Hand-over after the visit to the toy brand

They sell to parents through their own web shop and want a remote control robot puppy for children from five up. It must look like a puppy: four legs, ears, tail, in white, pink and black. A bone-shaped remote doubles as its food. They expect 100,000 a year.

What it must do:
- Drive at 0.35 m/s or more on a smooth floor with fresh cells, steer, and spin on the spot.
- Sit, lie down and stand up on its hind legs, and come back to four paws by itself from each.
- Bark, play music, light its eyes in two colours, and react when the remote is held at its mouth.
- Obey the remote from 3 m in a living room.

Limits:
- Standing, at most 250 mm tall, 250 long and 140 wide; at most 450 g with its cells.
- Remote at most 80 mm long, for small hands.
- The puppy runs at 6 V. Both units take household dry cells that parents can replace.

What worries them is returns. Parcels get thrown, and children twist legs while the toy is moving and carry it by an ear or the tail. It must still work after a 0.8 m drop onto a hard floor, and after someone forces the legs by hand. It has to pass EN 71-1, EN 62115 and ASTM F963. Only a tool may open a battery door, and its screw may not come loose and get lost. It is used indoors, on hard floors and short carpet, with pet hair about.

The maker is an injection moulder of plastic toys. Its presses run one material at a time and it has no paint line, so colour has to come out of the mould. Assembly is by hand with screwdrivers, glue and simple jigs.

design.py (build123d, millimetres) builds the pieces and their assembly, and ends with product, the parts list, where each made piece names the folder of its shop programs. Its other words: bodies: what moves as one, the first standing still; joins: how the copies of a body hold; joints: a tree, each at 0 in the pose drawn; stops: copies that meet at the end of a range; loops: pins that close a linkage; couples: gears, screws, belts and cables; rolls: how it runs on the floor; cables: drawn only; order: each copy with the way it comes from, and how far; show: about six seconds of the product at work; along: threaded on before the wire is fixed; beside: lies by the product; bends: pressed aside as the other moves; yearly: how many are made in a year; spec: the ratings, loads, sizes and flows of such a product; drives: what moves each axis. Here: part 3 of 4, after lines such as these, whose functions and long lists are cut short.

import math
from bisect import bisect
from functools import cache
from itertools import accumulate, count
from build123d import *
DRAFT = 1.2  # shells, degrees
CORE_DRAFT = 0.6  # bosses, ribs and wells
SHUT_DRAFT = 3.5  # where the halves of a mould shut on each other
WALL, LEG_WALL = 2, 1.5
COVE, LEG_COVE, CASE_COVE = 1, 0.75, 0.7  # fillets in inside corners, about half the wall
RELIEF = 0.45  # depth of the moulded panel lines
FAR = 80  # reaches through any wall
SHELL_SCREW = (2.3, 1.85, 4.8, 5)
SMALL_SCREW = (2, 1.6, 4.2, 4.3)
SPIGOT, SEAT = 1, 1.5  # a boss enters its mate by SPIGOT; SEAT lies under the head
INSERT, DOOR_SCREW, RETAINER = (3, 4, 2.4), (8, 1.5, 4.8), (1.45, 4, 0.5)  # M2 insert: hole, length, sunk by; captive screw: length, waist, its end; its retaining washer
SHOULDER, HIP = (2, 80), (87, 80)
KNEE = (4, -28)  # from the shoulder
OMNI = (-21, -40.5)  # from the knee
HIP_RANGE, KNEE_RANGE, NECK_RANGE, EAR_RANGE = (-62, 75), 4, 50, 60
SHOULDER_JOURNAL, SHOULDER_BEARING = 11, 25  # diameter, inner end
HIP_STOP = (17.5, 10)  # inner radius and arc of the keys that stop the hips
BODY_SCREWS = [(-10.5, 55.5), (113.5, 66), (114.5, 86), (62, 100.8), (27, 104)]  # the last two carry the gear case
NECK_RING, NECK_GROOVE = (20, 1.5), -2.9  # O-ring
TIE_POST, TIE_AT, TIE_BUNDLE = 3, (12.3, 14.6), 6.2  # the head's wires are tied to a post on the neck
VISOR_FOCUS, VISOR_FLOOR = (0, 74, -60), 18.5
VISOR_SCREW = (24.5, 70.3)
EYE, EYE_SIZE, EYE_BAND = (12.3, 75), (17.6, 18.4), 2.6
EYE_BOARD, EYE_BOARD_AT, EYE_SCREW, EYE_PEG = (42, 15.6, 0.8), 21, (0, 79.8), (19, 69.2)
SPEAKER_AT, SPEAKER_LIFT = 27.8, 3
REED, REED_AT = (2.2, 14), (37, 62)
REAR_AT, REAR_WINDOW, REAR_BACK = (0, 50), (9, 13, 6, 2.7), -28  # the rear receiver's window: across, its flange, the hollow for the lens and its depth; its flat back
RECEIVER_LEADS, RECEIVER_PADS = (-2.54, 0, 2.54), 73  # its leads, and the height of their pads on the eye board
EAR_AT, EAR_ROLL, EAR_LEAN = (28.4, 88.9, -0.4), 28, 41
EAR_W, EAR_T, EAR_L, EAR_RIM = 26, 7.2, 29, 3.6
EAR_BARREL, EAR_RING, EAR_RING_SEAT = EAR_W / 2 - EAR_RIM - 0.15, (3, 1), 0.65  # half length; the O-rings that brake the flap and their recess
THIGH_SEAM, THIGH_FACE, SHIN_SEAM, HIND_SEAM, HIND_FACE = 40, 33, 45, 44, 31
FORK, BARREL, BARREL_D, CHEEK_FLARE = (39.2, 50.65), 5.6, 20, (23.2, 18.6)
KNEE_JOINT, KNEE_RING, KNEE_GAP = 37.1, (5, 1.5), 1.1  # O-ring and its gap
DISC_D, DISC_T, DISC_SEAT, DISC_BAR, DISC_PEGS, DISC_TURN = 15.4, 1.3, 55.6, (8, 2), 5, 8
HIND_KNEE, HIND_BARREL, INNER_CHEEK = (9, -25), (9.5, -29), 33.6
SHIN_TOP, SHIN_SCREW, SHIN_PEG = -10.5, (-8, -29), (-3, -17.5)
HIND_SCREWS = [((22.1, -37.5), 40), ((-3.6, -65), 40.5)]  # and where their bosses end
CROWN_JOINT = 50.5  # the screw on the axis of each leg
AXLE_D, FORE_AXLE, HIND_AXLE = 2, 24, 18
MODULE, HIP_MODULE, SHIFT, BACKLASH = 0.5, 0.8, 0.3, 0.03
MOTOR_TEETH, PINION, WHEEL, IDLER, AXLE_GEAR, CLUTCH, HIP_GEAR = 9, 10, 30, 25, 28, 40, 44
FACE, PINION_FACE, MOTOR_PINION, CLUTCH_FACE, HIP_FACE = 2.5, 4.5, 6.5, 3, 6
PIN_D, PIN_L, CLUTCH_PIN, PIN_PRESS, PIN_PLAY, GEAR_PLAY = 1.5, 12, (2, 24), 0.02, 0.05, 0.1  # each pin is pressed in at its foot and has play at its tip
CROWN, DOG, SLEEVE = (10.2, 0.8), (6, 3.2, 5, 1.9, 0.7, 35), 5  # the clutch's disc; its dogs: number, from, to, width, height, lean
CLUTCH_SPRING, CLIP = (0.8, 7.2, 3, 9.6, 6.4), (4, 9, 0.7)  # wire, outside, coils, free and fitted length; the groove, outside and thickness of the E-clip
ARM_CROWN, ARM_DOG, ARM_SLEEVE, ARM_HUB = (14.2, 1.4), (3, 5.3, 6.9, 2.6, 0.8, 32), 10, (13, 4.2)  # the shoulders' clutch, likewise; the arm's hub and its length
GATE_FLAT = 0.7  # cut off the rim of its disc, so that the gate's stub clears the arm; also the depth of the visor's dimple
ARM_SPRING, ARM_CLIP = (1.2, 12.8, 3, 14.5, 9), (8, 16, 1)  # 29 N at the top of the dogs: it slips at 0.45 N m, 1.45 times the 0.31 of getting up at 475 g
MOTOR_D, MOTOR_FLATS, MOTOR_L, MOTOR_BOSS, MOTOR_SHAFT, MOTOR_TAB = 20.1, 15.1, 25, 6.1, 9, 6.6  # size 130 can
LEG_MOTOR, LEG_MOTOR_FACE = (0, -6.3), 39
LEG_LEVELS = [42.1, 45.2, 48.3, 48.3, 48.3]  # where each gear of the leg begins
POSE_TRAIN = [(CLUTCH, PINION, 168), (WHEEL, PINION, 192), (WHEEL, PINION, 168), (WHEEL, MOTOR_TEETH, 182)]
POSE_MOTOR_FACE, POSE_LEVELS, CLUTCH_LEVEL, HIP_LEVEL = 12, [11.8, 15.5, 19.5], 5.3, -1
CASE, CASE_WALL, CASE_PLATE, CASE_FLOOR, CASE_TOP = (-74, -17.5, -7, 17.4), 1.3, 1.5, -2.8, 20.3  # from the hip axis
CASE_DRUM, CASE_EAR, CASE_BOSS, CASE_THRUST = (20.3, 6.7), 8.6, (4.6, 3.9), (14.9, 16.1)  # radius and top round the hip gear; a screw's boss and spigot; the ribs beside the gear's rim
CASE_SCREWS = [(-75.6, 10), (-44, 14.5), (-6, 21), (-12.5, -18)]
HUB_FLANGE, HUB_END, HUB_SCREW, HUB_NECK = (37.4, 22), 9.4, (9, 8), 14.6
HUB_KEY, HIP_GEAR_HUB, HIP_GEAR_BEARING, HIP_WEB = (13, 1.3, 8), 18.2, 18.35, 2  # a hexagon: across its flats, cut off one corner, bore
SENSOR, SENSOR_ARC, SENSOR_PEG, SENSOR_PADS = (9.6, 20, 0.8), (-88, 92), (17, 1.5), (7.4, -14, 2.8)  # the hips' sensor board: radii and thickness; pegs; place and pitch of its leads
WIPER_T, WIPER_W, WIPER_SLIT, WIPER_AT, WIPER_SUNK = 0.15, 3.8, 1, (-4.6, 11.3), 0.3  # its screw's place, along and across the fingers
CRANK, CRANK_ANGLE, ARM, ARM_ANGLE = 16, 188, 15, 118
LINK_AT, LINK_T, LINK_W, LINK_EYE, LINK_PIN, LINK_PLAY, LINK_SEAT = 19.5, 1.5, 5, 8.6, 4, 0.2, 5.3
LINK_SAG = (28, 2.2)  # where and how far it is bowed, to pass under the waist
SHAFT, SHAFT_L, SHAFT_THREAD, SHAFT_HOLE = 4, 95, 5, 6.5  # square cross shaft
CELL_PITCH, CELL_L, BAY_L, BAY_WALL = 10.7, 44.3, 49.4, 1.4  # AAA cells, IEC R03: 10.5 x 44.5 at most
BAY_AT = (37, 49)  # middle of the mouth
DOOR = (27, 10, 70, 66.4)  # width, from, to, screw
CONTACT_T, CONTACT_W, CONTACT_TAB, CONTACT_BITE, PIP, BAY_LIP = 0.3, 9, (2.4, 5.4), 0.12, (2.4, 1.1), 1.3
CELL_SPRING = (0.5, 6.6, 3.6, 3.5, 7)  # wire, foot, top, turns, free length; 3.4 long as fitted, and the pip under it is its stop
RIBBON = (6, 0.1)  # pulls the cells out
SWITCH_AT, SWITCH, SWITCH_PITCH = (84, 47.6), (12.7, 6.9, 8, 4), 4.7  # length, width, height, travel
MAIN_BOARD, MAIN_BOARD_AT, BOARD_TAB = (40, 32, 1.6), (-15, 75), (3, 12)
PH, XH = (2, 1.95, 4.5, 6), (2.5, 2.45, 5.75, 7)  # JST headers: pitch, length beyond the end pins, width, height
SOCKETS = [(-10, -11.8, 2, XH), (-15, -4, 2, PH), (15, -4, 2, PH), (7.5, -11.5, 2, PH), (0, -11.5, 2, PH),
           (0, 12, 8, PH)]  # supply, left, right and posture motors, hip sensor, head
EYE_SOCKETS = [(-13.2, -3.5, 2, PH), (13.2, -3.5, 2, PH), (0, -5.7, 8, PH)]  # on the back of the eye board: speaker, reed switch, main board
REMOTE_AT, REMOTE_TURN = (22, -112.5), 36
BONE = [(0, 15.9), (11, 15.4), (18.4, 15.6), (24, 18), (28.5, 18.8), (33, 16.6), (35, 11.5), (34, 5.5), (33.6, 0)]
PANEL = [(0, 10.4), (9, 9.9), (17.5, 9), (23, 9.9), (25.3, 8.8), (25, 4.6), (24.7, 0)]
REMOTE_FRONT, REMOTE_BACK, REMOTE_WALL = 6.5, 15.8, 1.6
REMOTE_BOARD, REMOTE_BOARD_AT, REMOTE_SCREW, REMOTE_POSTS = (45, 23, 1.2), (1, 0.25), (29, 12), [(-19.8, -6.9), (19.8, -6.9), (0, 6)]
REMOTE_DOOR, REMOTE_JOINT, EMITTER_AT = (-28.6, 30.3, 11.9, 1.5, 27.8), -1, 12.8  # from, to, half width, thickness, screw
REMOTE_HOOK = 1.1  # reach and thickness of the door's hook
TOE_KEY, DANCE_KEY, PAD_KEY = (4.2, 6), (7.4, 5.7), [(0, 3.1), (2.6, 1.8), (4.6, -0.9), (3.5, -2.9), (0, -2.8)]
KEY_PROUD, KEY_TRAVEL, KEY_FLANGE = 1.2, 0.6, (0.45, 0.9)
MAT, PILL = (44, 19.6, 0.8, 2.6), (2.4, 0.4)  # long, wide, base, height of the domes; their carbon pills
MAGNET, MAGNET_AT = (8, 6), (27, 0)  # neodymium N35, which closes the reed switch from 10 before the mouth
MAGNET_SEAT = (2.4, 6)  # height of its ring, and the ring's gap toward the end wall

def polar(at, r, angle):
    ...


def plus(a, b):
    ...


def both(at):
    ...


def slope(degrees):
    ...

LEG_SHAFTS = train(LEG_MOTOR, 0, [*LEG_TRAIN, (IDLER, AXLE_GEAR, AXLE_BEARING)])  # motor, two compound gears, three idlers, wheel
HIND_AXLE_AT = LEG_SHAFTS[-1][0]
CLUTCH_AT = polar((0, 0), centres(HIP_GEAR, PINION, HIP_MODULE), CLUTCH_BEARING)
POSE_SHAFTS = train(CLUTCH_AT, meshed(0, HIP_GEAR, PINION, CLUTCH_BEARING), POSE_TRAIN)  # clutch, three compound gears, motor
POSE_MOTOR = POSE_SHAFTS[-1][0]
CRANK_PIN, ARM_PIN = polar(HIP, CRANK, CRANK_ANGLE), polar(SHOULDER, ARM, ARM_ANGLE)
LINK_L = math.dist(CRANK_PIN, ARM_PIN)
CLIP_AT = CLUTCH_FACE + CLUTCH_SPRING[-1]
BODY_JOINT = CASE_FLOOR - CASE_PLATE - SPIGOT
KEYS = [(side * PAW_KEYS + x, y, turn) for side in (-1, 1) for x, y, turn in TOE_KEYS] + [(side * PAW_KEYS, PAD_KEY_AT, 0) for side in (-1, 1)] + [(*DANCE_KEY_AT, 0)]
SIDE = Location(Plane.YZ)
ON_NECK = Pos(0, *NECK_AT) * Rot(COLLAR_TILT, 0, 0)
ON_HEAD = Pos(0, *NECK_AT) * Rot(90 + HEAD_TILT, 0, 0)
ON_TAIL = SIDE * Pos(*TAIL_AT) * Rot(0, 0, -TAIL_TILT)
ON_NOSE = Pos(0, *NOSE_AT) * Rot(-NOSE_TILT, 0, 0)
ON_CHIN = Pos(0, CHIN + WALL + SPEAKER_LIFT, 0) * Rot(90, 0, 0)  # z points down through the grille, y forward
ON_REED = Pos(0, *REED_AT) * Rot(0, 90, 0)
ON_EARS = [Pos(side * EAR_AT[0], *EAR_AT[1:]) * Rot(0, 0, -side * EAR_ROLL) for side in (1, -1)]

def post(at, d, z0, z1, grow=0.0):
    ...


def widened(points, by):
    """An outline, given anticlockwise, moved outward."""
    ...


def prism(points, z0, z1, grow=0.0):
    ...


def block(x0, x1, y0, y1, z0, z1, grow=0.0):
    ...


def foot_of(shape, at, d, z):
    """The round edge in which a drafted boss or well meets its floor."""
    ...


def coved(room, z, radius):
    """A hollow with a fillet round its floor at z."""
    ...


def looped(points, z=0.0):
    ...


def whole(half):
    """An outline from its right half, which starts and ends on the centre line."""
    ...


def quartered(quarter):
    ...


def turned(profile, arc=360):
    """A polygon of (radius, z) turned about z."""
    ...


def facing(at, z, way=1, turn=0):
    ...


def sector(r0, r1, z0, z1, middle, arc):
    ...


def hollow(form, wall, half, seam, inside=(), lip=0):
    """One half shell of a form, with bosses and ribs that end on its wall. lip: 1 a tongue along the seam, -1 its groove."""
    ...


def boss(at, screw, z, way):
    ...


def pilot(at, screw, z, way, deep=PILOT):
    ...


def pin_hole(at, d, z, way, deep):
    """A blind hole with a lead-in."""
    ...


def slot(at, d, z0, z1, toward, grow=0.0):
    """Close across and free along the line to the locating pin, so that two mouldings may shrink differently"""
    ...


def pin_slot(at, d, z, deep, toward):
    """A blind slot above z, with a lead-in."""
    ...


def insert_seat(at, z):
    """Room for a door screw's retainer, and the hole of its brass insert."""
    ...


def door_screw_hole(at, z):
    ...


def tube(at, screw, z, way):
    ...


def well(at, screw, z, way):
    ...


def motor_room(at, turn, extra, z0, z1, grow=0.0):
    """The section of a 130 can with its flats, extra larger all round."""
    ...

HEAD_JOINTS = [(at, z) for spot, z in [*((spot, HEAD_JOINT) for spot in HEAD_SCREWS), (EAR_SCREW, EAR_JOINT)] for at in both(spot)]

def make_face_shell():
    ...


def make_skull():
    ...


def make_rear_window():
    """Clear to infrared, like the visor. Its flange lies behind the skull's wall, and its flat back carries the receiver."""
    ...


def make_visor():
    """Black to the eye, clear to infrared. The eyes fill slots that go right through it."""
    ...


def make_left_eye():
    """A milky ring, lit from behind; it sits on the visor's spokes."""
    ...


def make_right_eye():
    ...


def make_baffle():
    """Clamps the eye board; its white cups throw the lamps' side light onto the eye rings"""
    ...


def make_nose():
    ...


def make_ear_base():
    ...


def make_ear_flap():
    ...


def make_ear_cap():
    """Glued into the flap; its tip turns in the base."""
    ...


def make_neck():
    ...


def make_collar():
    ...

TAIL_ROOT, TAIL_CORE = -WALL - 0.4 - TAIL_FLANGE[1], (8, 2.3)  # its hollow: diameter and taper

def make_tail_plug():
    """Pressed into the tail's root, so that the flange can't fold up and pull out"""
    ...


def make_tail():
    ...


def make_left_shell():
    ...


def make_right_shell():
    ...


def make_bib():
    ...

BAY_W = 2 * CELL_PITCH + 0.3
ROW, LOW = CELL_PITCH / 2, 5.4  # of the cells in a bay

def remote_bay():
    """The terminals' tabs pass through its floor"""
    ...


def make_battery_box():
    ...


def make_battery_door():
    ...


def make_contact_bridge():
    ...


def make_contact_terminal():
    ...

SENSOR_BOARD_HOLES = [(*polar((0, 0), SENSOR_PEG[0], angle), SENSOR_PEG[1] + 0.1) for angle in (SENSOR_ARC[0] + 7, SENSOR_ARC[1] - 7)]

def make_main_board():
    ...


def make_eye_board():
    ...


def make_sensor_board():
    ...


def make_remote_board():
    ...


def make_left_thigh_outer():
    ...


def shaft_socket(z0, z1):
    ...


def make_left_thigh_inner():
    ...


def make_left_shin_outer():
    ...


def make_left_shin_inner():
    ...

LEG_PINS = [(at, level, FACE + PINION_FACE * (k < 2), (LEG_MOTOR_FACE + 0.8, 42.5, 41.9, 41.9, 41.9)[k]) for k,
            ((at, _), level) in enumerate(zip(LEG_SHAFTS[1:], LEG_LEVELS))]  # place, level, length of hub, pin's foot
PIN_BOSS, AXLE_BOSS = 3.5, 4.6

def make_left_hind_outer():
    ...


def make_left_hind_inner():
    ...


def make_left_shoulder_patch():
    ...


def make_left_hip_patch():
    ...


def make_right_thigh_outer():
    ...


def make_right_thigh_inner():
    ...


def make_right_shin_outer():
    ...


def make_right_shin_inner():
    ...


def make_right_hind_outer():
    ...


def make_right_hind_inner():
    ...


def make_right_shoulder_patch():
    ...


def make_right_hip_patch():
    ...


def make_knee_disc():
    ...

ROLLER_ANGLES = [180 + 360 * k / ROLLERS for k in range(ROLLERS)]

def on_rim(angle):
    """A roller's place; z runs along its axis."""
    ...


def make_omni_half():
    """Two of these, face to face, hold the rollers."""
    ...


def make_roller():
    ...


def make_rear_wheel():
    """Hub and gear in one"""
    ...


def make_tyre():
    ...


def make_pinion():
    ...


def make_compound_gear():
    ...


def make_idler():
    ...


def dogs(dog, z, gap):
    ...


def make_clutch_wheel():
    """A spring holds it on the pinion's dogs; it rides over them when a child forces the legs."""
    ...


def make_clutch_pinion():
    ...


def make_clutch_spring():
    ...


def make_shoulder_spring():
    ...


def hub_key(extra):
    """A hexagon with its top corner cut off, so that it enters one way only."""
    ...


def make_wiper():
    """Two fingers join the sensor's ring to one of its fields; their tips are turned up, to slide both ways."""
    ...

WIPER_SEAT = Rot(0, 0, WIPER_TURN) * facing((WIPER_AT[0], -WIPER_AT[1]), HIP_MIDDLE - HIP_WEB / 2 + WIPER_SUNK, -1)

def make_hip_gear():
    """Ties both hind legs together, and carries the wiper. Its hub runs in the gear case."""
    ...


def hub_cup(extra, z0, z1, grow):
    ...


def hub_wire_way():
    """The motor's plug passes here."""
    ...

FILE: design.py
def link_pin(at, side):
    return [post(at, d, side * z, side * HUB_FLANGE[1]) for d, z in ((LINK_PIN, LINK_AT - 0.2), (LINK_SEAT, LINK_AT + LINK_T + 0.15))]


def make_hip_hub():
    """Holds a hind leg in the body's shell and its motor in the leg. The right one's pin is the crank."""
    d, face = HUB_FLANGE
    floor, crank = HUB_END + CASE_WALL, polar((0, 0), CRANK, CRANK_ANGLE)
    with BuildPart() as hub:
        add([post((0, 0), d, face, face + 2), hub_cup(1.25, HUB_END, face, CORE_DRAFT), prism(hub_key(0), 1.5, HUB_END, CORE_DRAFT), prism(hub_key(0), 1.5, 0.3, -30)])
        add([sector(HIP_STOP[0] - 0.35, d, face, face + 2, middle, HIP_RANGE[1] - HIP_RANGE[0] + HIP_STOP[1] + 0.25) for middle in (90, 270)], mode=Mode.SUBTRACT)  # hip stops
        add(link_pin((-crank[0], crank[1]), 1))
        add([hub_cup(0.1, floor, face + 3, CORE_DRAFT), post((0, 0), HUB_KEY[2], 2, floor + 1, CORE_DRAFT), hub_wire_way()], mode=Mode.SUBTRACT)
        add(post(LEG_MOTOR, 4, floor - 0.5, LEG_MOTOR_FACE - MOTOR_L - 1.5))  # bears on the motor's rear bearing
        for at in both(HUB_SCREW):
            add([post(at, SMALL_SCREW[0] + 0.3, face - 1, face + 2), post(at, SMALL_SCREW[2] + 0.2, face + 1.2, face + 3)], mode=Mode.SUBTRACT)
        add(pilot((-crank[0], crank[1]), SMALL_SCREW, LINK_AT - 0.2, 1, 5), mode=Mode.SUBTRACT)
    return hub.part


def link_outline():
    """Corners and their radii."""
    eye, bar = LINK_EYE / 2, LINK_W / 2
    quarter = [(-eye, eye, eye - 0.1), (2, eye, 3), (7, bar, 3)]
    half = quarter + [(LINK_L - x, y, r) for x, y, r in quarter[::-1]]
    edges = [[(x, way * y, r) for x, y, r in half[:3]] + [(LINK_SAG[0], LINK_SAG[1] + way * bar, 40)] + [(x, way * y, r) for x, y, r in half[3:]] for way in (-1, 1)]
    return edges[0] + edges[1][::-1]


def make_link():
    with BuildPart() as link:
        with BuildSketch() as blank:
            Polygon(*((x, y) for x, y, _ in link_outline()), align=None)
            for x, y, r in link_outline():
                fillet(blank.vertices().sort_by_distance((x, y, 0))[0], r)
            with Locations((0, 0), (LINK_L, 0)):
                Circle((LINK_PIN + LINK_PLAY) / 2, mode=Mode.SUBTRACT)
        extrude(amount=LINK_T)
    return link.part


ARM_BACK = 0.2 - SHOULDER_BEARING
ARM_SEAT = ARM_HUB[1] - LINK_AT - LINK_T - 0.2  # of the spring


def make_shoulder_arm():
    """A spring holds it on the sleeve's dogs; it rides over them when a child forces the fore legs"""
    pin, face = polar((0, 0), ARM, ARM_ANGLE), ARM_SEAT - ARM_HUB[1]
    with BuildPart() as arm:
        with BuildSketch(Plane.XY.offset(face)):
            SlotCenterPoint((pin[0] / 2, pin[1] / 2), pin, 7.6)
            Circle(ARM_CROWN[0] / 2 + 1.6)
        extrude(amount=ARM_BACK - face, taper=-CORE_DRAFT)
        add([post((0, 0), ARM_HUB[0], ARM_SEAT, face, DRAFT), *link_pin(pin, -1)])
        add([post((0, 0), ARM_CROWN[0] + 0.5, ARM_BACK - 1, ARM_BACK + ARM_CROWN[1]), *dogs(ARM_DOG, ARM_BACK + ARM_CROWN[1], 0.04),
             post((0, 0), ARM_SLEEVE + GEAR_PLAY, ARM_BACK + ARM_CROWN[1], ARM_SEAT + 1, -0.5), pilot(pin, SMALL_SCREW, 0.2 - LINK_AT, -1, 6)], mode=Mode.SUBTRACT)
    return arm.part


def make_shoulder_sleeve():
    """Slides on the square shaft, and fills it from one fore leg to the other"""
    (groove, _, thick), clip, crown = ARM_CLIP, ARM_SEAT + ARM_SPRING[-1], ARM_BACK + ARM_CROWN[1]
    with BuildPart() as sleeve:
        add([post((0, 0), ARM_CROWN[0], ARM_BACK, crown), *dogs(ARM_DOG, crown, 0), post((0, 0), ARM_SLEEVE, crown, -ARM_BACK, -0.5)])
        add(post((0, 0), ARM_SLEEVE + 1, clip - 0.05, clip + thick) - post((0, 0), groove, -FAR, FAR), mode=Mode.SUBTRACT)
        add(block(GATE_FLAT - ARM_CROWN[0] / 2, -FAR, -FAR, FAR, ARM_BACK, crown), mode=Mode.SUBTRACT)
        add([shaft_socket(clip - 2, ARM_BACK - 1), post((0, 0), 1.5 * SHAFT, clip - 2, 1 - ARM_BACK, 0.5)], mode=Mode.SUBTRACT)
    return sleeve.part


def make_cross_shaft():
    with BuildPart() as shaft:
        Box(SHAFT, SHAFT, SHAFT_L)
        with Locations(*shaft.faces().filter_by(Plane.XY)):
            CounterBoreHole(0.8, 1, SHAFT_THREAD, SHAFT_HOLE)  # M2
    return shaft.part


# ---- The posture drive's case, about the hip axis
POSE_PINS = [(at, level - FACE - PINION_FACE) for (at, _), level in zip(POSE_SHAFTS[1:], POSE_LEVELS)]  # place, where the gear's hub begins
CASE_EARS = [(y - HIP[0], z - HIP[1]) for y, z in BODY_SCREWS[-2:]]
CLUTCH_FOOT, CLUTCH_TOP = CASE_FLOOR - CASE_PLATE - 0.2, CLUTCH_LEVEL + CLIP_AT + CLIP[2] + 1.5  # of its pin, of its room
PIN_GRIP = (PIN_L - FACE - PINION_FACE) / 2


def case_outline(inset=0.0):
    x0, x1, y0, y1 = CASE
    with BuildSketch() as outline:
        with Locations(((x0 + x1) / 2, (y0 + y1) / 2)):
            RectangleRounded(x1 - x0 - 2 * inset, y1 - y0 - 2 * inset, 5 - inset)
    return outline.sketch


def drum_outline(inset=0.0):
    """The low part of the case, round the hip gear."""
    with BuildSketch() as outline:
        Circle(CASE_DRUM[0] - inset)
        Rectangle(7 - CASE[1], CASE[3] - 0.3 - inset, align=(Align.MAX, Align.MIN))
    return outline.sketch


def motor_window(extra, z0, z1):
    """Passes the posture motor's tabs and capacitor."""
    return motor_room(POSE_MOTOR, 90, extra - 0.3, z0, z1) & block(-FAR, 0, POSE_MOTOR[1] - 7.6 - extra, POSE_MOTOR[1] + 7.6 + extra, z0, z1)


def make_gear_plate():
    under, back, outlines = CASE_FLOOR - CASE_PLATE, POSE_MOTOR_FACE - MOTOR_L, [case_outline(), drum_outline()]
    pad, leads = CASE_BOSS[1] + 2.5, Pos(*SENSOR_PADS[:2]) * block(-3, 3, -2, 2, under - 1, 0)
    with BuildPart() as plate:
        with BuildSketch(Plane.XY.offset(under)):
            add(outlines)
            for x, y in CASE_EARS:
                with Locations((x, (y + CASE[3] - CASE_EAR) / 2)):
                    SlotOverall(y - CASE[3] + 2 * CASE_EAR, CASE_EAR, rotation=90)
        extrude(amount=CASE_PLATE)
        add([motor_room(POSE_MOTOR, 90, 1.25, back - CASE_WALL, under, CORE_DRAFT), post(CLUTCH_AT, 4.6, under - 1.4, HIP_LEVEL - 0.45),
             post((0, 0), HIP_GEAR_HUB + 3, CASE_FLOOR, under - 1.5), sector(*CASE_THRUST, CASE_FLOOR, HIP_LEVEL - 0.15, 182, 150),
             *(post(at, PIN_BOSS, level - 0.15, CASE_FLOOR, CORE_DRAFT) for at, level in POSE_PINS), *(post(at, pad, CASE_FLOOR, CASE_FLOOR - SPIGOT - SEAT) for at in CASE_SCREWS),
             *(post(at, SENSOR_PEG[1], CASE_FLOOR, CASE_FLOOR + SENSOR[2]) for at in SENSOR_BOARD_HOLES)])
        add([motor_room(POSE_MOTOR, 90, 0.05, back, 0, CORE_DRAFT), motor_window(0, back + 1, back - 3), leads, post((0, 0), HIP_GEAR_BEARING, 0, under - 2),
             post(CLUTCH_AT, CLUTCH_PIN[0] - PIN_PRESS, CLUTCH_FOOT, 0), *(post(at, PIN_D - PIN_PRESS, level - PIN_GRIP, level) for at, level in POSE_PINS),
             *(slot(at, CASE_BOSS[1] + 0.06, 0, CASE_FLOOR - SPIGOT - 0.05, CLUTCH_AT) + post(at, SMALL_SCREW[0] + 0.3, 0, under - 2) for at in CASE_SCREWS),
             *(post(at, SHELL_SCREW[2] + 0.2, under - 1, 0) for at in CASE_EARS)], mode=Mode.SUBTRACT)
    return plate.part


def case_mouth():
    """Where the clutch reaches through the cover, and the sensor board under its wall."""
    top = CLUTCH_LEVEL + CLUTCH_FACE + DOG[4] + 0.3
    return [post(CLUTCH_AT, MODULE * (CLUTCH + 2) + 1, top, CASE_FLOOR - 2, SHUT_DRAFT), block(CLUTCH_AT[0] - 7.5, CLUTCH_AT[0] - 3, CASE[2] - 0.5, 0, top, CASE_FLOOR - 2, SHUT_DRAFT),
            post(CLUTCH_AT, CLIP[1] + 1, CLUTCH_TOP, CASE_FLOOR - 2, SHUT_DRAFT),
            sector(SENSOR[0], CASE_DRUM[0] + 0.5, CASE_FLOOR - 1, CASE_FLOOR + SENSOR[2] + 0.03, sum(SENSOR_ARC) / 2, SENSOR_ARC[1] - SENSOR_ARC[0] + 1)]


def case_rooms(wall):
    """The inside of the cover: the box, the drum round the hip gear and the dome over the last gear."""
    lift = CASE_WALL - wall
    return [extrude(Pos(0, 0, CASE_FLOOR) * case_outline(wall), CASE_TOP - wall - CASE_FLOOR, taper=CORE_DRAFT, mode=Mode.PRIVATE),
            extrude(Pos(0, 0, CASE_FLOOR) * drum_outline(wall), CASE_DRUM[1] - wall - CASE_FLOOR, taper=CORE_DRAFT, mode=Mode.PRIVATE),
            post(POSE_PINS[-1][0], MODULE * (WHEEL + 2) + 0.6 + 2 * lift, POSE_LEVELS[-1] + 0.7 + lift, POSE_MOTOR_FACE - 1, CORE_DRAFT)]


def pinion_way(extra=0.0):
    """Above the seat of the posture motor's nose."""
    return post(POSE_MOTOR, MOTOR_BOSS + 0.6 + 2 * extra, POSE_MOTOR_FACE + 2, CASE_TOP + 5, SHUT_DRAFT)


def make_gear_cover():
    roof, low, outside, inside = CASE_TOP - CASE_WALL, CASE_DRUM[1] - CASE_WALL, case_rooms(0), case_rooms(CASE_WALL)
    hubs = [(at, level + FACE + PINION_FACE) for at, level in POSE_PINS]
    with BuildPart() as cover:
        add([*outside, post((0, 0), HIP_GEAR_HUB + 2.7, low, low + 3)])
        fillet(foot_of(cover.part, (0, 0), HIP_GEAR_HUB + 2.7, CASE_DRUM[1]), CASE_COVE)
        add([coved(room, room.bounding_box().max.Z, CASE_COVE) for room in inside], mode=Mode.SUBTRACT)
        add([post(POSE_MOTOR, MOTOR_BOSS + 3.4, POSE_MOTOR_FACE, roof + 0.5, CORE_DRAFT) - inside[-1], sector(*CASE_THRUST, HIP_LEVEL + HIP_FACE + 0.1, low + 0.5, 0, 280)])
        add([*(post(at, PIN_BOSS, level + 0.15, max(CASE_TOP - 0.5, level + PIN_GRIP + 1.1), CORE_DRAFT * (level < 16)) for at, level in hubs),
             *(post(at, CASE_BOSS[0], CASE_FLOOR, *((roof, CORE_DRAFT) if k == 1 else (low, -CORE_DRAFT))) for k, at in enumerate(CASE_SCREWS)),
             *(post(at, CASE_BOSS[1], CASE_FLOOR, CASE_FLOOR - SPIGOT) for at in CASE_SCREWS),
             post(CLUTCH_AT, 6.4, CLUTCH_TOP, CASE_TOP - 0.5, CORE_DRAFT), post(CLUTCH_AT, 4.6, CASE_TOP + 0.6, roof)])
        add([*case_mouth(), post((0, 0), HIP_GEAR_BEARING, low - 1, low + 4), pin_hole(POSE_MOTOR, MOTOR_BOSS + 0.06, POSE_MOTOR_FACE, 1, 2.5), pinion_way(),
             *(pin_slot(at, PIN_D + PIN_PLAY, level + 0.15, PIN_GRIP - 0.05, CLUTCH_AT) for at, level in hubs),
             *(pilot(at, SMALL_SCREW, CASE_FLOOR - SPIGOT, 1, 6) for at in CASE_SCREWS),
             pin_hole(CLUTCH_AT, CLUTCH_PIN[0] + PIN_PLAY, CLUTCH_TOP, 1, CLUTCH_FOOT + CLUTCH_PIN[1] + 0.1 - CLUTCH_TOP)], mode=Mode.SUBTRACT)
    return cover.part


# ---- Remote
REMOTE_INSIDE = REMOTE_FRONT - REMOTE_WALL
MAT_AT = REMOTE_BOARD_AT[1] + REMOTE_BOARD[2]
REMOTE_BAY = Pos(0, 0, REMOTE_DOOR[3] - REMOTE_BACK) * Rot(0, 0, -90)
REMOTE_SCREWS = [(x * REMOTE_SCREW[0], y * REMOTE_SCREW[1]) for x in (1, -1) for y in (1, -1)]


@cache
def remote_form(inset, half):
    deep, tall, wide = (REMOTE_FRONT, 4.4, 3.8) if half > 0 else (REMOTE_BACK, 3, 2.4)
    edge = [(deep - tall + (tall - inset) * math.sin(a), wide - (wide - inset) * math.cos(a)) for a in map(math.radians, (0, 25, 50, 75))]
    rings = [(-2, inset), *edge, (deep - inset, wide + 0.3)]
    return Solid.make_loft([looped(widened(quartered(BONE), -back - z * slope(DRAFT)), half * z) for z, back in rings], ruled=True)


def key_outline(k, grown, z):
    """Keys 0 to 5 are toes, 6 and 7 pads, 8 is the dance key."""
    size = TOE_KEY if k < 6 else DANCE_KEY
    points = whole(PAD_KEY[::-1]) if k in (6, 7) else [(size[0] / 2 * math.cos(a * math.pi / 4), size[1] / 2 * math.sin(a * math.pi / 4)) for a in range(8)]
    return looped(widened(points, grown), z)


def on_key(k):
    return Pos(*KEYS[k][:2]) * Rot(0, 0, KEYS[k][2])


def emitter_seat():
    return Pos(0, EMITTER_AT) * Rot(-90, 0, 0) * turned([(0, -1.5), (2.05, -1.5), (2.05, 1.05), (1.6, 1.05), (1.6, 6), (0, 6)])


def make_remote_front():
    band = lambda grown, z0: Solid.extrude(Face(looped(widened(quartered(PANEL), grown), z0)), (0, 0, 2))
    pillars = [*(boss(at, SMALL_SCREW, REMOTE_JOINT, 1) for at in REMOTE_SCREWS), *(post(at, 3.4, MAT_AT + MAT[2] - 0.05, FAR) for at in REMOTE_POSTS),
               post(MAGNET_AT, MAGNET[0] + 2.2, REMOTE_INSIDE - MAGNET_SEAT[0], FAR) - block(MAGNET_AT[0], FAR, -MAGNET_SEAT[1] / 2, MAGNET_SEAT[1] / 2, 0, FAR)]
    with BuildPart() as front:
        add(hollow(remote_form, REMOTE_WALL, 1, 0, pillars))
        add([post(at, 1.8, REMOTE_BOARD_AT[1], MAT_AT + MAT[2]) for at in REMOTE_POSTS])
        add(band(0.9, REMOTE_FRONT - RELIEF) - band(0, REMOTE_FRONT - 1), mode=Mode.SUBTRACT)
        add([on_key(k) * Solid.extrude(Face(key_outline(k, 0.15, REMOTE_INSIDE - 0.5)), (0, 0, 3)) for k in range(len(KEYS))], mode=Mode.SUBTRACT)
        add([emitter_seat(), post(MAGNET_AT, MAGNET[0] + 0.15, 0, REMOTE_INSIDE), *(pilot(at, SMALL_SCREW, REMOTE_JOINT, 1, 5.8) for at in REMOTE_SCREWS)], mode=Mode.SUBTRACT)
    return front.part


def make_remote_back():
    x0, x1, wide, thick, screw = REMOTE_DOOR
    ledge, floor = thick - REMOTE_BACK, thick - REMOTE_BACK + CELL_PITCH + 0.2 + 1.2
    pillars = [*(tube(at, SMALL_SCREW, REMOTE_JOINT, -1) for at in REMOTE_SCREWS),
               block(-BAY_L / 2 - 1.3, BAY_L / 2 + 1.3, -BAY_W / 2 - 1.3, BAY_W / 2 + 1.3, floor, -FAR, CORE_DRAFT),
               block(x0 - 4, x1 + 3, -wide - 3, wide + 3, ledge + 1.3, -FAR), post((screw, 0), 6.6, ledge + 8.2, -FAR, CORE_DRAFT),
               *(post(at, 3.4, REMOTE_BOARD_AT[1], floor - 0.5) for at in REMOTE_POSTS)]
    with BuildPart() as back:
        add(hollow(remote_form, REMOTE_WALL, -1, 0, pillars))
        add([REMOTE_BAY * room for room in remote_bay()], mode=Mode.SUBTRACT)
        add([remote_door_plate(0.15, -FAR), remote_hook_way(), emitter_seat(), *insert_seat((screw, 0), ledge),
             *(hole for at in REMOTE_SCREWS for hole in well(at, SMALL_SCREW, REMOTE_JOINT, -1))], mode=Mode.SUBTRACT)
    return back.part


def remote_door_plate(gap, z):
    x0, x1, wide, thick, _ = REMOTE_DOOR
    outline = [(x0, -4.5), (x0 + 3.5, -wide), (25.4, -wide), (26.8, -4), (x1, -3), (x1, 3), (26.8, 4), (25.4, wide), (x0 + 3.5, wide), (x0, 4.5)]
    return prism(widened(outline, gap), thick - REMOTE_BACK, z)


def remote_hook_way():
    return block(REMOTE_DOOR[0] - 1.6, REMOTE_DOOR[0] + 2.3, -4.3, 4.3, REMOTE_DOOR[3] - REMOTE_BACK - 0.1, REMOTE_DOOR[3] - REMOTE_BACK + 2.5)


def make_remote_door():
    x0, _, _, thick, screw = REMOTE_DOOR
    ledge = thick - REMOTE_BACK
    with BuildPart() as door:
        add([remote_door_plate(0, -REMOTE_BACK), block(x0 - REMOTE_HOOK, x0 + 0.9, -4, 4, ledge, ledge + REMOTE_HOOK)])
        add(door_screw_hole((screw, 0), -REMOTE_BACK), mode=Mode.SUBTRACT)
    return door.part


def key(k):
    """z = 0 is the top of its flange."""
    top = REMOTE_WALL + KEY_PROUD
    with BuildPart() as cap:
        add(Solid.make_loft([key_outline(k, grown, z) for grown, z in ((0, 0), (-0.05, top - 0.6), (-0.25, top - 0.2), (-0.7, top))], ruled=True))
        extrude(Face(key_outline(k, KEY_FLANGE[0], 0)), KEY_FLANGE[1], dir=(0, 0, -1))
        add(post((0, 0), 1.8, -KEY_FLANGE[1], top - 1.4), mode=Mode.SUBTRACT)
    return cap.part


def make_toe_key():
    return key(0)


def make_pad_key():
    return key(6)


def make_dance_key():
    return key(8)


def make_key_mat():
    """Each dome carries a carbon pill that bridges two pads of the board"""
    (long, wide, base, high), pill = MAT, KEY_TRAVEL + PILL[1]
    dome = turned([(0, pill), (PILL[0] / 2, pill), (1.25, 1.4), (1.5, 1.4), (2.2, 0.4), (2.2, 0), (2.9, 0), (2.9, base), (2.6, base), (1.7, 2), (1.65, high), (0, high)])
    with BuildPart() as mat:
        with BuildSketch():
            RectangleRounded(long, wide, 1.5)
            with Locations(*(at[:2] for at in KEYS)):
                Circle(2.7, mode=Mode.SUBTRACT)
            with Locations(*REMOTE_POSTS):
                Circle(0.95, mode=Mode.SUBTRACT)
        extrude(amount=base)
        with Locations(*(at[:2] for at in KEYS)):
            add(dome)
    return mat.part


# ---- Bought parts
def lathed(profile):
    with BuildPart() as part:
        with BuildSketch(Plane.XZ):
            Polygon(*profile, align=None)
        revolve(axis=Axis.Z)
    return part.part


def screw(d, length, head, high, point, washer=0):
    rim = [(washer / 2, 0), (washer / 2, 0.5), (head / 2, 0.5)] if washer else [(head / 2, 0)]
    with BuildPart() as part:
        add(lathed([(0, -length), (max(d / 2 - point, 0.2), -length), (d / 2, point - length), (d / 2, 0), *rim, (head / 2, 0.58 * high), (0.34 * head, high), (0, high)]))
        with Locations(Pos(0, 0, high)), PolarLocations(0, 2, angular_range=180):
            Box(0.55 * head, 0.5, 1.2 * high, mode=Mode.SUBTRACT)  # cross recess
    return part.part


def make_door_screw():
    """Countersunk M2. Its thread is driven through a narrower nylon washer, which then grips its waist and keeps it in the door."""
    long, waist, end = DOOR_SCREW
    with BuildPart() as part:
        add(lathed([(0, -long), (0.8, -long), (1, 0.2 - long), (1, -end), (waist / 2, -end), (waist / 2, -1.15), (1.9, 0), (0, 0)]))
        with PolarLocations(0, 2, angular_range=180):
            Box(2, 0.45, 1.4, mode=Mode.SUBTRACT)
    return part.part


def e_clip(groove, outside, thick):
    with BuildPart() as clip:
        with BuildSketch():
            Circle(outside / 2)
            Circle(groove / 2, mode=Mode.SUBTRACT)
            Rectangle(outside, 0.83 * groove, align=(Align.MIN, Align.CENTER), mode=Mode.SUBTRACT)
        extrude(amount=thick)
    return clip.part


def make_cable_tie():
    r = TIE_BUNDLE / 2
    return post((0, 0), TIE_BUNDLE + 2, -1.25, 1.25) + block(r, r + 3.6, -2.5, 2.5, -2.35, 2.35) - post((0, 0), TIE_BUNDLE, -3, 3)


def pin(d, length):
    return lathed([(0, 0), (0.4 * d, 0), (d / 2, 0.1 * d), (d / 2, length - 0.1 * d), (0.4 * d, length), (0, length)])


def o_ring(bore, cord):
    return Solid.make_torus((bore + cord) / 2, cord / 2)


def make_cell():
    return lathed([(0, 0), (4.75, 0), (5.15, 0.5), (5.15, 42.6), (4.75, 43.1), (1.85, 43.1), (1.85, CELL_L), (0, CELL_L)])


def make_cell_spring():
    """Conical, with half a turn flat at each end, and drawn 0.2 into the cell that it presses on."""
    wire, foot, top, turns, _ = CELL_SPRING
    rise, halves = BAY_L - CELL_L - 2 * CONTACT_T - PIP[1] - wire + 0.2, round(2 * turns)
    points = [(*polar((0, 0), (foot - wire + (top - foot) * k / (4 * halves)) / 2, 45 * k), wire / 2 + rise * min(max(k / 4 - 1, 0) / (halves - 2), 1)) for k in range(4 * halves + 1)]
    line = Edge.make_spline(points)
    return Solid.sweep(Face(Wire.make_circle(wire / 2, Plane(line @ 0, z_dir=line % 0))), Wire([line.trim(k / halves, (k + 1) / halves) for k in range(halves)]))


def make_ribbon():
    """Glued to one wall of the bay, it runs behind the cells and out along the other wall."""
    (wide, thick), side, floor = RIBBON, BAY_W / 2 - 0.02, 2 * CELL_PITCH + 0.18
    with BuildPart() as ribbon:
        with BuildSketch(Plane.XZ) as run:
            Polygon((-side - 10 * slope(CORE_DRAFT), floor - 10), (-side, floor), (side, floor), (side, 0.05), (2, 0.05), (2, 0.05 + thick), (side - thick, 0.05 + thick),
                    (side - thick, floor - thick), (thick - side, floor - thick), (thick - side - 10 * slope(CORE_DRAFT), floor - 10), align=None)
            fillet(run.vertices().group_by(Axis.Y)[-2], CASE_COVE - thick)
            fillet(run.vertices().group_by(Axis.Y)[-1], CASE_COVE)
        extrude(amount=wide / 2, both=True)
    return ribbon.part


def make_capacitor():
    """Soldered across a motor's tabs, against the noise of its brushes."""
    z, y = -MOTOR_L - 1.4, 5.1
    with BuildPart() as capacitor:
        add(post((0, y), 3.6, z - 1.1, z + 1.1))
        fillet(capacitor.edges().filter_by(GeomType.CIRCLE), 0.9)
        add([Solid.make_cylinder(0.25, (way := Vector(side * (MOTOR_TAB - 0.45), 0.6 - y)).length, Plane((0, y, z), z_dir=way)) for side in (1, -1)])
    return capacitor.part


def make_motor():
    with BuildPart() as motor:
        add([motor_room((0, 0), 0, 0, 5 - MOTOR_L, 0), motor_room((0, 0), 0, -0.5, -MOTOR_L, 5 - MOTOR_L)])
        fillet(motor.faces().sort_by(Axis.Z)[-1].edges(), 0.9)
        add(post((0, 0), MOTOR_BOSS, -MOTOR_L - 1.5, 1.6))
        add([block(x - 0.2, x + 0.2, -1, 1, -MOTOR_L, -MOTOR_L - 3) for x in (-MOTOR_TAB, MOTOR_TAB)])
        add(post((0, 0), 2.04, -2.6, 2), mode=Mode.SUBTRACT)
    return motor.part


def make_motor_shaft():
    return lathed([(0, -2.5), (1, -2.5), (1, MOTOR_SHAFT - 0.2), (0.8, MOTOR_SHAFT), (0, MOTOR_SHAFT)])


def make_speaker():
    with BuildPart() as basket:
        add(lathed([(0, -2.6), (11, -2.6), (11.2, -0.6), (12, -0.6), (12, 0), (14, 0), (14, -1.1), (11.7, -1.1), (11.4, -3.1), (6.75, -3.1), (6.75, -4.6), (6.35, -5), (0, -5)]))
        with PolarLocations(8.9, 6):
            Hole(1.1)
        add(block(-2.6, 2.6, -10.7, -7, -3.1, -3.9))  # solder pads
    return basket.part


def make_speaker_cone():
    line = [(0, -0.8), (2.5, -1.1), (4.9, -2), (9.2, -0.6), (10.2, -0.4), (11.2, -0.6), (11.98, -0.6)]
    return lathed(line + [(r, z + 0.25) for r, z in line[::-1]])


def make_switch():
    long, wide, high, travel = SWITCH
    with BuildPart() as body:
        add([block(0.2 - long / 2, long / 2 - 0.2, 0.2 - wide / 2, wide / 2 - 0.2, 0, 1), block(-long / 2, long / 2, -wide / 2, wide / 2, 0.8, high)])
        add([block(x - 0.6, x + 0.6, -0.2, 0.2, 0, -3.2) for x in (-SWITCH_PITCH, 0, SWITCH_PITCH)])
        add(block(-travel - 0.1, travel + 0.1, -1.6, 1.6, high - 1, high), mode=Mode.SUBTRACT)
    return body.part


def make_switch_lever():
    return block(-SWITCH[3], 0, -1.5, 1.5, SWITCH[2] - 0.95, SWITCH[2] + 4)


def make_reed_switch():
    r, end = REED[0] / 2, REED[1] / 2
    half = [(r, end - 1.5), (0.25, end), (0.25, end + 3), (0, end + 3)]
    return lathed([(x, -z) for x, z in half[::-1]] + half)


def make_receiver():
    """It looks along z."""
    with BuildPart() as receiver:
        add([block(-3.2, 3.2, -3.5, 3.5, -3.4, 0), *(block(x - 0.25, x + 0.25, 3, 7, -2, -1.6) for x in RECEIVER_LEADS)])
        Sphere(2.3, arc_size1=0, align=(Align.CENTER, Align.CENTER, Align.MIN))
    return receiver.part


def make_emitter():
    with BuildPart() as led:
        add([post((0, 0), 3.8, 0, 1), post((0, 0), 3, 1, 3.66), block(-1.5, -1, -0.25, 0.25, 0, -4), block(1, 1.5, -0.25, 0.25, 0, -4)])
        with Locations((0, 0, 3.66)):
            Sphere(1.5, arc_size1=0, align=(Align.CENTER, Align.CENTER, Align.MIN))
    return led.part


def socket(poles, series):
    """A JST header, top entry."""
    pitch, end, wide, high = series
    x, y = (poles - 1) * pitch / 2 + end, wide / 2
    return block(-x, x, -y, y, 0, high) - block(0.5 - x, x - 0.5, 0.5 - y, y - 0.5, 1.2, high + 1) - block(-0.5, 0.5, -wide, 0, 2, high + 1)


def plug(poles, series):
    pitch, end, wide, high = series
    x, y, neck = (poles - 1) * pitch / 2 + end, wide / 2, high + 0.2
    return block(0.5 - x, x - 0.5, 0.5 - y, y - 0.5, 1.2, neck) + block(0.1 - x, x - 0.1, -y, y, neck, high + 2) + block(-0.4, 0.4, -y, 0, 2.4, neck)


# ---- Places
SIDES = {"Left": 1, "Right": -1}


def paired(*spots):
    """The left copies, then the right, of (axis, place from it, z, way, turn)."""
    return [SIDE * facing(plus(axis, at), side * z, side * way, *turn) for side in (1, -1) for axis, at, z, way, *turn in spots]


def in_bay(x, way, z, along):
    """A contact at one end of a bay."""
    return Location(Plane((x, way * BAY_L / 2, z), x_dir=along, z_dir=(0, -way, 0)))


def cell_at(x, z, way):
    """Its nub points that way, and meets a pip."""
    return Pos(x, way * (BAY_L / 2 - CONTACT_T - PIP[1] - CELL_L), z) * Rot(-90 * way, 0, 0)


CENTRE = (0, 0)
FORE_KNEE = plus(SHOULDER, KNEE)
ON_SHOULDER, ON_KNEE, ON_HIP = (SIDE * Pos(*at) for at in (SHOULDER, FORE_KNEE, HIP))
ON_BAY = Pos(0, *BAY_AT)
ON_MAIN_BOARD = Location(Plane((0, *MAIN_BOARD_AT), x_dir=(-1, 0, 0), z_dir=(0, 1, 0)))
ON_SWITCH = Location(Plane((0, SWITCH_AT[0], SWITCH_AT[1] + SWITCH[2]), x_dir=(0, 1, 0), z_dir=(0, 0, -1)))

ON_SENSOR, ON_WIPER = ON_HIP * Pos(0, 0, CASE_FLOOR), ON_HIP * WIPER_SEAT
ON_EYE_BOARD = ON_HEAD * Pos(0, EYE[1], EYE_BOARD_AT)
ON_SPEAKER = ON_HEAD * ON_CHIN * Pos(0, SPEAKER_AT)
ON_RECEIVER = ON_HEAD * facing(REAR_AT, REAR_BACK + 0.05, -1)
ON_REMOTE = Pos(*REMOTE_AT, max(y for _, y in BONE)) * Rot(0, 0, REMOTE_TURN) * Rot(90, 0, 0)
ON_LINK = SIDE * facing(CRANK_PIN, -LINK_AT - LINK_T, 1, math.degrees(math.atan2(ARM_PIN[1] - CRANK_PIN[1], ARM_PIN[0] - CRANK_PIN[0])))
ON_CLUTCH = ON_HIP * facing(CLUTCH_AT, CLUTCH_LEVEL, 1, POSE_SHAFTS[0][1])
ON_CLIP = ON_HIP * facing(CLUTCH_AT, CLUTCH_LEVEL + CLIP_AT, 1, POSE_TRAIN[0][2])
ON_ARM_CLIP = ON_SHOULDER * Pos(0, 0, ARM_SEAT + ARM_SPRING[-1])
EARS = [ON_HEAD * on for on in ON_EARS]
OMNIS = [SIDE * facing(plus(FORE_KNEE, OMNI), side * SHIN_SEAM, 1, 90) for side in (1, -1)]
REAR_WHEELS = paired((HIP, HIND_AXLE_AT, HIND_SEAM, 1, LEG_SHAFTS[-1][1]))
MOTORS = [*paired((HIP, LEG_MOTOR, LEG_MOTOR_FACE, 1)), ON_HIP * facing(POSE_MOTOR, POSE_MOTOR_FACE, 1, 90)]
CAPACITORS = [on * Rot(0, 0, turn) for on, turn in zip(MOTORS, (0, 180, 0))]
PINIONS = [on * Pos(0, 0, MOTOR_SHAFT - MOTOR_PINION) * Rot(0, 0, turn) for on, turn in zip(MOTORS, (0, 0, POSE_SHAFTS[-1][1] - 90))]
LEG_GEARS = [(HIP, at, level, 1, turn) for (at, turn), level in zip(LEG_SHAFTS[1:], LEG_LEVELS)]
COMPOUND_GEARS = paired(*LEG_GEARS[:2]) + [ON_HIP * facing(at, level, -1, turn) for (at, turn), level in zip(POSE_SHAFTS[1:], POSE_LEVELS)]
IDLERS = paired(*LEG_GEARS[2:])
GEAR_PINS = paired(*((HIP, at, foot, 1) for at, _, _, foot in LEG_PINS)) + [ON_HIP * facing(at, level - PIN_GRIP) for at, level in POSE_PINS]
BAYS = ON_BAY, ON_REMOTE * REMOTE_BAY
CELL_SEATS = [(ON_BAY, -ROW, LOW + CELL_PITCH, -1), (ON_BAY, ROW, LOW + CELL_PITCH, 1), (ON_BAY, -ROW, LOW, 1), (ON_BAY, ROW, LOW, -1),
              (BAYS[1], -ROW, LOW, -1), (BAYS[1], ROW, LOW, 1)]
CELLS = [bay * cell_at(x, z, way) for bay, x, z, way in CELL_SEATS]
CELL_SPRINGS = [bay * in_bay(x, -way, z, (1, 0, 0)) * Pos(0, 0, CONTACT_T) for bay, x, z, way in CELL_SEATS]
DOOR_SCREWS = [Pos(0, DOOR[3], BAY_AT[1] - REMOTE_DOOR[3]) * Rot(180, 0, 0), ON_REMOTE * facing((REMOTE_DOOR[4], 0), -REMOTE_BACK, -1)]
TERMINALS = [bay * in_bay(x, -1, z, (0, 0, 1)) for bay, z in zip(BAYS, (LOW + CELL_PITCH, LOW)) for x in (-ROW, ROW)]
BRIDGES = [*(ON_BAY * in_bay(x, 1, LOW + ROW, (0, 0, 1)) for x in (-ROW, ROW)), *(bay * in_bay(0, way, LOW, (1, 0, 0)) for bay, way in zip(BAYS, (-1, 1)))]
PLUGS = [ON_MAIN_BOARD * Pos(x, y, MAIN_BOARD[2]) for x, y, *_ in SOCKETS] + [ON_EYE_BOARD * Pos(x, y) * Rot(180, 0, 0) for x, y, *_ in EYE_SOCKETS]
SMALL_PLUGS, HEAD_PLUGS = ([on for on, row in zip(PLUGS, SOCKETS + EYE_SOCKETS) if row[2:] == (poles, PH)] for poles in (2, 8))
ON_KEYS = [ON_REMOTE * on_key(k) * Pos(0, 0, REMOTE_INSIDE) for k in range(len(KEYS))]

SHELL_SCREWS = {
    "head": [ON_HEAD * facing(at, z - SEAT, -1) for at, z in HEAD_JOINTS],
    "body": [SIDE * facing(at, BODY_JOINT - SEAT, -1) for at in BODY_SCREWS]}
SMALL_SCREWS = {
    "visor": [ON_HEAD * facing(at, VISOR_FLOOR - 1.8, -1) for at in both(VISOR_SCREW)],
    "eye board": [ON_HEAD * facing(EYE_SCREW, EYE_BOARD_AT + EYE_BOARD[2] + 1.2)],
    "knee": paired((FORE_KNEE, CENTRE, KNEE_JOINT - SEAT, -1)),
    "shin": paired((FORE_KNEE, SHIN_SCREW, SHIN_SEAM - 4 - SEAT, -1)),
    "crown": paired((HIP, CENTRE, CROWN_JOINT + SEAT, 1)),
    "hind": paired(*((HIP, at, z - SEAT, -1) for at, z in HIND_SCREWS)),
    "hub": paired(*((HIP, at, HUB_FLANGE[1], -1) for at in both(HUB_SCREW))),
    "case": [ON_HIP * facing(at, CASE_FLOOR - SPIGOT - SEAT, -1) for at in CASE_SCREWS],
    "remote": [ON_REMOTE * facing(at, REMOTE_JOINT - SEAT, -1) for at in REMOTE_SCREWS]}

if __name__ == "__main__":
    ear_base, ear_flap, ear_cap, knee_disc, hub = make_ear_base(), make_ear_flap(), make_ear_cap(), make_knee_disc(), make_hip_hub()
    omni_half, roller, rear_wheel, tyre, toe_key, pad_key = make_omni_half(), make_roller(), make_rear_wheel(), make_tyre(), make_toe_key(), make_pad_key()
    pinion, compound_gear, idler, terminal, bridge = make_pinion(), make_compound_gear(), make_idler(), make_contact_terminal(), make_contact_bridge()
    motor, motor_shaft, cell, gear_pin, fore_axle, hind_axle = make_motor(), make_motor_shaft(), make_cell(), pin(PIN_D, PIN_L), pin(AXLE_D, FORE_AXLE), pin(AXLE_D, HIND_AXLE)
    shell_screw, small_screw, link_screw, shaft_screw = screw(2.3, 8, 4.4, 1.9, 1.8), screw(2, 6, 3.8, 1.66, 1.6), screw(2, 4, 3.8, 1.66, 0.8, 6), screw(2, 8, 4, 1.6, 0.24)
    knee_ring, ear_ring, small_socket, small_plug = o_ring(*KNEE_RING), o_ring(*EAR_RING), socket(2, PH), plug(2, PH)
    pill, head_socket, head_plug, capacitor, cell_spring = post((0, 0), PILL[0], 0, PILL[1]), socket(8, PH), plug(8, PH), make_capacitor(), make_cell_spring()
    door_screw, door_insert = make_door_screw(), lathed([(1, 0), (INSERT[0] / 2, 0), (INSERT[0] / 2, -INSERT[1]), (1, -INSERT[1])])
    retainer = post((0, 0), RETAINER[1], 0, RETAINER[2]) - post((0, 0), RETAINER[0], -1, 1)
    assembly = Compound(children=[
        SIDE * make_left_shell(),  # Left shell-1
        SIDE * make_right_shell(),  # Right shell-1
        ON_NECK * make_bib(),  # Bib-1
        ON_NECK * make_collar(),  # Collar-1
        ON_NECK * make_neck(),  # Neck-1
        ON_NECK * Pos(0, 0, NECK_GROOVE) * o_ring(*NECK_RING),  # Neck ring-1
        ON_NECK * Pos(0, *TIE_AT) * make_cable_tie(),  # Cable tie-1
        ON_TAIL * make_tail(),  # Tail-1
        ON_TAIL * Rot(-90, 0, 0) * Pos(0, 0, TAIL_ROOT) * make_tail_plug(),  # Tail plug-1
        ON_HEAD * make_face_shell(),  # Face shell-1
        ON_HEAD * make_skull(),  # Skull-1
        ON_HEAD * make_rear_window(),  # Rear window-1
        ON_RECEIVER * make_receiver(),  # Rear receiver-1
        ON_HEAD * make_visor(),  # Visor-1
        ON_HEAD * make_left_eye(),  # Left eye-1
        ON_HEAD * make_right_eye(),  # Right eye-1
        ON_EYE_BOARD * make_eye_board(),  # Eye board-1
        ON_HEAD * Pos(0, 0, EYE_BOARD_AT + EYE_BOARD[2]) * make_baffle(),  # Baffle-1
        ON_HEAD * ON_NOSE * make_nose(),  # Nose-1
        ON_HEAD * ON_NOSE * facing(CENTRE, -WALL, -1) * screw(2, 6, 3.8, 1.66, 0.8, 6),  # Nose screw-1
        ON_HEAD * ON_REED * make_reed_switch(),  # Reed switch-1
        ON_SPEAKER * make_speaker(),  # Speaker-1
        ON_SPEAKER * make_speaker_cone(),  # Speaker cone-1
        *[on * ear_base for on in EARS],  # Ear base
        *[on * Rot(EAR_LEAN, 0, 0) * ear_flap for on in EARS],  # Ear flap
        *[on * Rot(0, 90 * side, 0) * Pos(0, 0, EAR_W / 2) * ear_cap for on in EARS for side in (1, -1)],  # Ear cap
        *[on * Rot(0, 90 * side, 0) * Pos(0, 0, (EAR_BARREL - EAR_RING_SEAT + EAR_W / 2 - EAR_RIM) / 2) * ear_ring for on in EARS for side in (1, -1)],  # Ear ring
        ON_SHOULDER * make_left_thigh_outer(),  # Left thigh outer-1
        ON_SHOULDER * make_left_thigh_inner(),  # Left thigh inner-1
        ON_SHOULDER * make_left_shoulder_patch(),  # Left shoulder patch-1
        ON_SHOULDER * make_right_thigh_outer(),  # Right thigh outer-1
        ON_SHOULDER * make_right_thigh_inner(),  # Right thigh inner-1
        ON_SHOULDER * make_right_shoulder_patch(),  # Right shoulder patch-1
        ON_KNEE * make_left_shin_outer(),  # Left shin outer-1
        ON_KNEE * make_left_shin_inner(),  # Left shin inner-1
        ON_KNEE * make_right_shin_outer(),  # Right shin outer-1
        ON_KNEE * make_right_shin_inner(),  # Right shin inner-1
        ON_HIP * make_left_hind_outer(),  # Left hind outer-1
        ON_HIP * make_left_hind_inner(),  # Left hind inner-1
        ON_HIP * make_left_hip_patch(),  # Left hip patch-1
        ON_HIP * make_right_hind_outer(),  # Right hind outer-1
        ON_HIP * make_right_hind_inner(),  # Right hind inner-1
        ON_HIP * make_right_hip_patch(),  # Right hip patch-1
        *[on * knee_disc for on in paired((FORE_KNEE, CENTRE, DISC_SEAT, 1, DISC_TURN), (HIP, HIND_KNEE, DISC_SEAT, 1, DISC_TURN))],  # Knee disc
        *[on * knee_ring for on in paired((FORE_KNEE, CENTRE, SHIN_SEAM - BARREL - KNEE_GAP / 2, 1))],  # Knee ring
        *[on * Rot(turn, 0, 0) * omni_half for on in OMNIS for turn in (0, 180)],  # Omni half
        *[on * on_rim(angle) * roller for on in OMNIS for angle in ROLLER_ANGLES],  # Roller
        *[on * Pos(0, 0, -FORE_AXLE / 2) * fore_axle for on in OMNIS],  # Front axle
        *[on * rear_wheel for on in REAR_WHEELS],  # Rear wheel
        *[on * tyre for on in REAR_WHEELS],  # Tyre
        *[on * Pos(0, 0, -HIND_AXLE / 2) * hind_axle for on in REAR_WHEELS],  # Rear axle
        *[on * motor for on in MOTORS],  # Motor
        *[on * motor_shaft for on in MOTORS],  # Motor shaft
        *[on * capacitor for on in CAPACITORS],  # Capacitor
        *[on * pinion for on in PINIONS],  # Pinion
        *[on * compound_gear for on in COMPOUND_GEARS],  # Compound gear
        *[on * idler for on in IDLERS],  # Idler
        *[on * gear_pin for on in GEAR_PINS],  # Gear pin
        ON_HIP * make_gear_plate(),  # Gear plate-1
        ON_HIP * make_gear_cover(),  # Gear cover-1
        ON_CLUTCH * make_clutch_wheel(),  # Clutch wheel-1
        ON_CLUTCH * make_clutch_pinion(),  # Clutch pinion-1
        ON_CLUTCH * Pos(0, 0, CLUTCH_FACE) * make_clutch_spring(),  # Clutch spring-1
        ON_CLIP * e_clip(*CLIP),  # Clutch clip-1
        ON_HIP * facing(CLUTCH_AT, CLUTCH_FOOT) * pin(*CLUTCH_PIN),  # Clutch pin-1
        ON_HIP * make_hip_gear(),  # Hip gear-1
        *[ON_HIP * Rot(0, turn, 0) * hub for turn in (0, 180)],  # Hip hub
        ON_LINK * make_link(),  # Link-1
        ON_SHOULDER * make_shoulder_arm(),  # Shoulder arm-1
        ON_SHOULDER * make_shoulder_sleeve(),  # Shoulder sleeve-1
        ON_SHOULDER * Pos(0, 0, ARM_SEAT) * make_shoulder_spring(),  # Shoulder spring-1
        ON_ARM_CLIP * e_clip(*ARM_CLIP),  # Shoulder clip-1
        ON_SHOULDER * make_cross_shaft(),  # Cross shaft-1
        ON_SENSOR * make_sensor_board(),  # Sensor board-1
        ON_WIPER * make_wiper(),  # Wiper-1
        ON_WIPER * Pos(0, 0, WIPER_T) * screw(2, 4, 3.8, 1.66, 1.6),  # Wiper screw-1
        ON_BAY * make_battery_box(),  # Battery box-1
        ON_BAY * make_battery_door(),  # Battery door-1
        *[on * terminal for on in TERMINALS],  # Contact terminal
        *[on * bridge for on in BRIDGES],  # Contact bridge
        *[on * cell_spring for on in CELL_SPRINGS],  # Contact spring
        *[on * cell for on in CELLS],  # Cell
        ON_BAY * Pos(0, BAY_L / 4) * make_ribbon(),  # Ribbon-1
        ON_SWITCH * make_switch(),  # Power switch-1
        ON_SWITCH * make_switch_lever(),  # Power switch lever-1
        ON_MAIN_BOARD * make_main_board(),  # Main board-1
        PLUGS[0] * socket(*SOCKETS[0][2:]),  # Supply socket-1
        PLUGS[0] * plug(*SOCKETS[0][2:]),  # Supply plug-1
        *[on * small_socket for on in SMALL_PLUGS],  # Socket
        *[on * small_plug for on in SMALL_PLUGS],  # Plug
        *[on * head_socket for on in HEAD_PLUGS],  # Head socket
        *[on * head_plug for on in HEAD_PLUGS],  # Head plug
        ON_REMOTE * make_remote_front(),  # Remote front-1
        ON_REMOTE * make_remote_back(),  # Remote back-1
        ON_REMOTE * make_remote_door(),  # Remote door-1
        ON_REMOTE * Pos(0, 0, REMOTE_BOARD_AT[1]) * make_remote_board(),  # Remote board-1
        ON_REMOTE * Pos(0, 0, MAT_AT) * make_key_mat(),  # Key mat-1
        *[ON_REMOTE * Pos(x, y, MAT_AT + KEY_TRAVEL) * pill for x, y, _ in KEYS],  # Carbon pill
        *[on * toe_key for on in ON_KEYS[:6]],  # Toe key
        *[on * pad_key for on in ON_KEYS[6:8]],  # Pad key
        ON_KEYS[8] * make_dance_key(),  # Dance key-1
        ON_REMOTE * Pos(0, EMITTER_AT) * Rot(-90, 0, 0) * make_emitter(),  # Emitter-1
        ON_REMOTE * facing(MAGNET_AT, REMOTE_INSIDE, -1) * post(CENTRE, MAGNET[0], 0, MAGNET[1]),  # Magnet-1
        *[on * shell_screw for places in SHELL_SCREWS.values() for on in places],  # Shell screw
        *[on * small_screw for places in SMALL_SCREWS.values() for on in places],  # Small screw
        *[on * door_screw for on in DOOR_SCREWS],  # Door screw
        *[on * Pos(0, 0, -REMOTE_DOOR[3] - INSERT[2]) * retainer for on in DOOR_SCREWS],  # Retaining washer
        *[on * Pos(0, 0, -REMOTE_DOOR[3] - INSERT[2]) * door_insert for on in DOOR_SCREWS],  # Door insert
        *[SIDE * facing(at, 0.2 - LINK_AT) * link_screw for at in (CRANK_PIN, ARM_PIN)],  # Link screw
        *[on * shaft_screw for on in paired((SHOULDER, CENTRE, CROWN_JOINT + 1, 1))],  # Shaft screw
    ])


# ---- The product
WHITE, PINK, BLACK, NATURAL = "white plastic", "#f2146e plastic", "black plastic", "#efe9d8 plastic"
LEG_SHELLS = [f"{side} {part} {half}" for side in SIDES for part in ("thigh", "shin", "hind") for half in ("outer", "inner")]
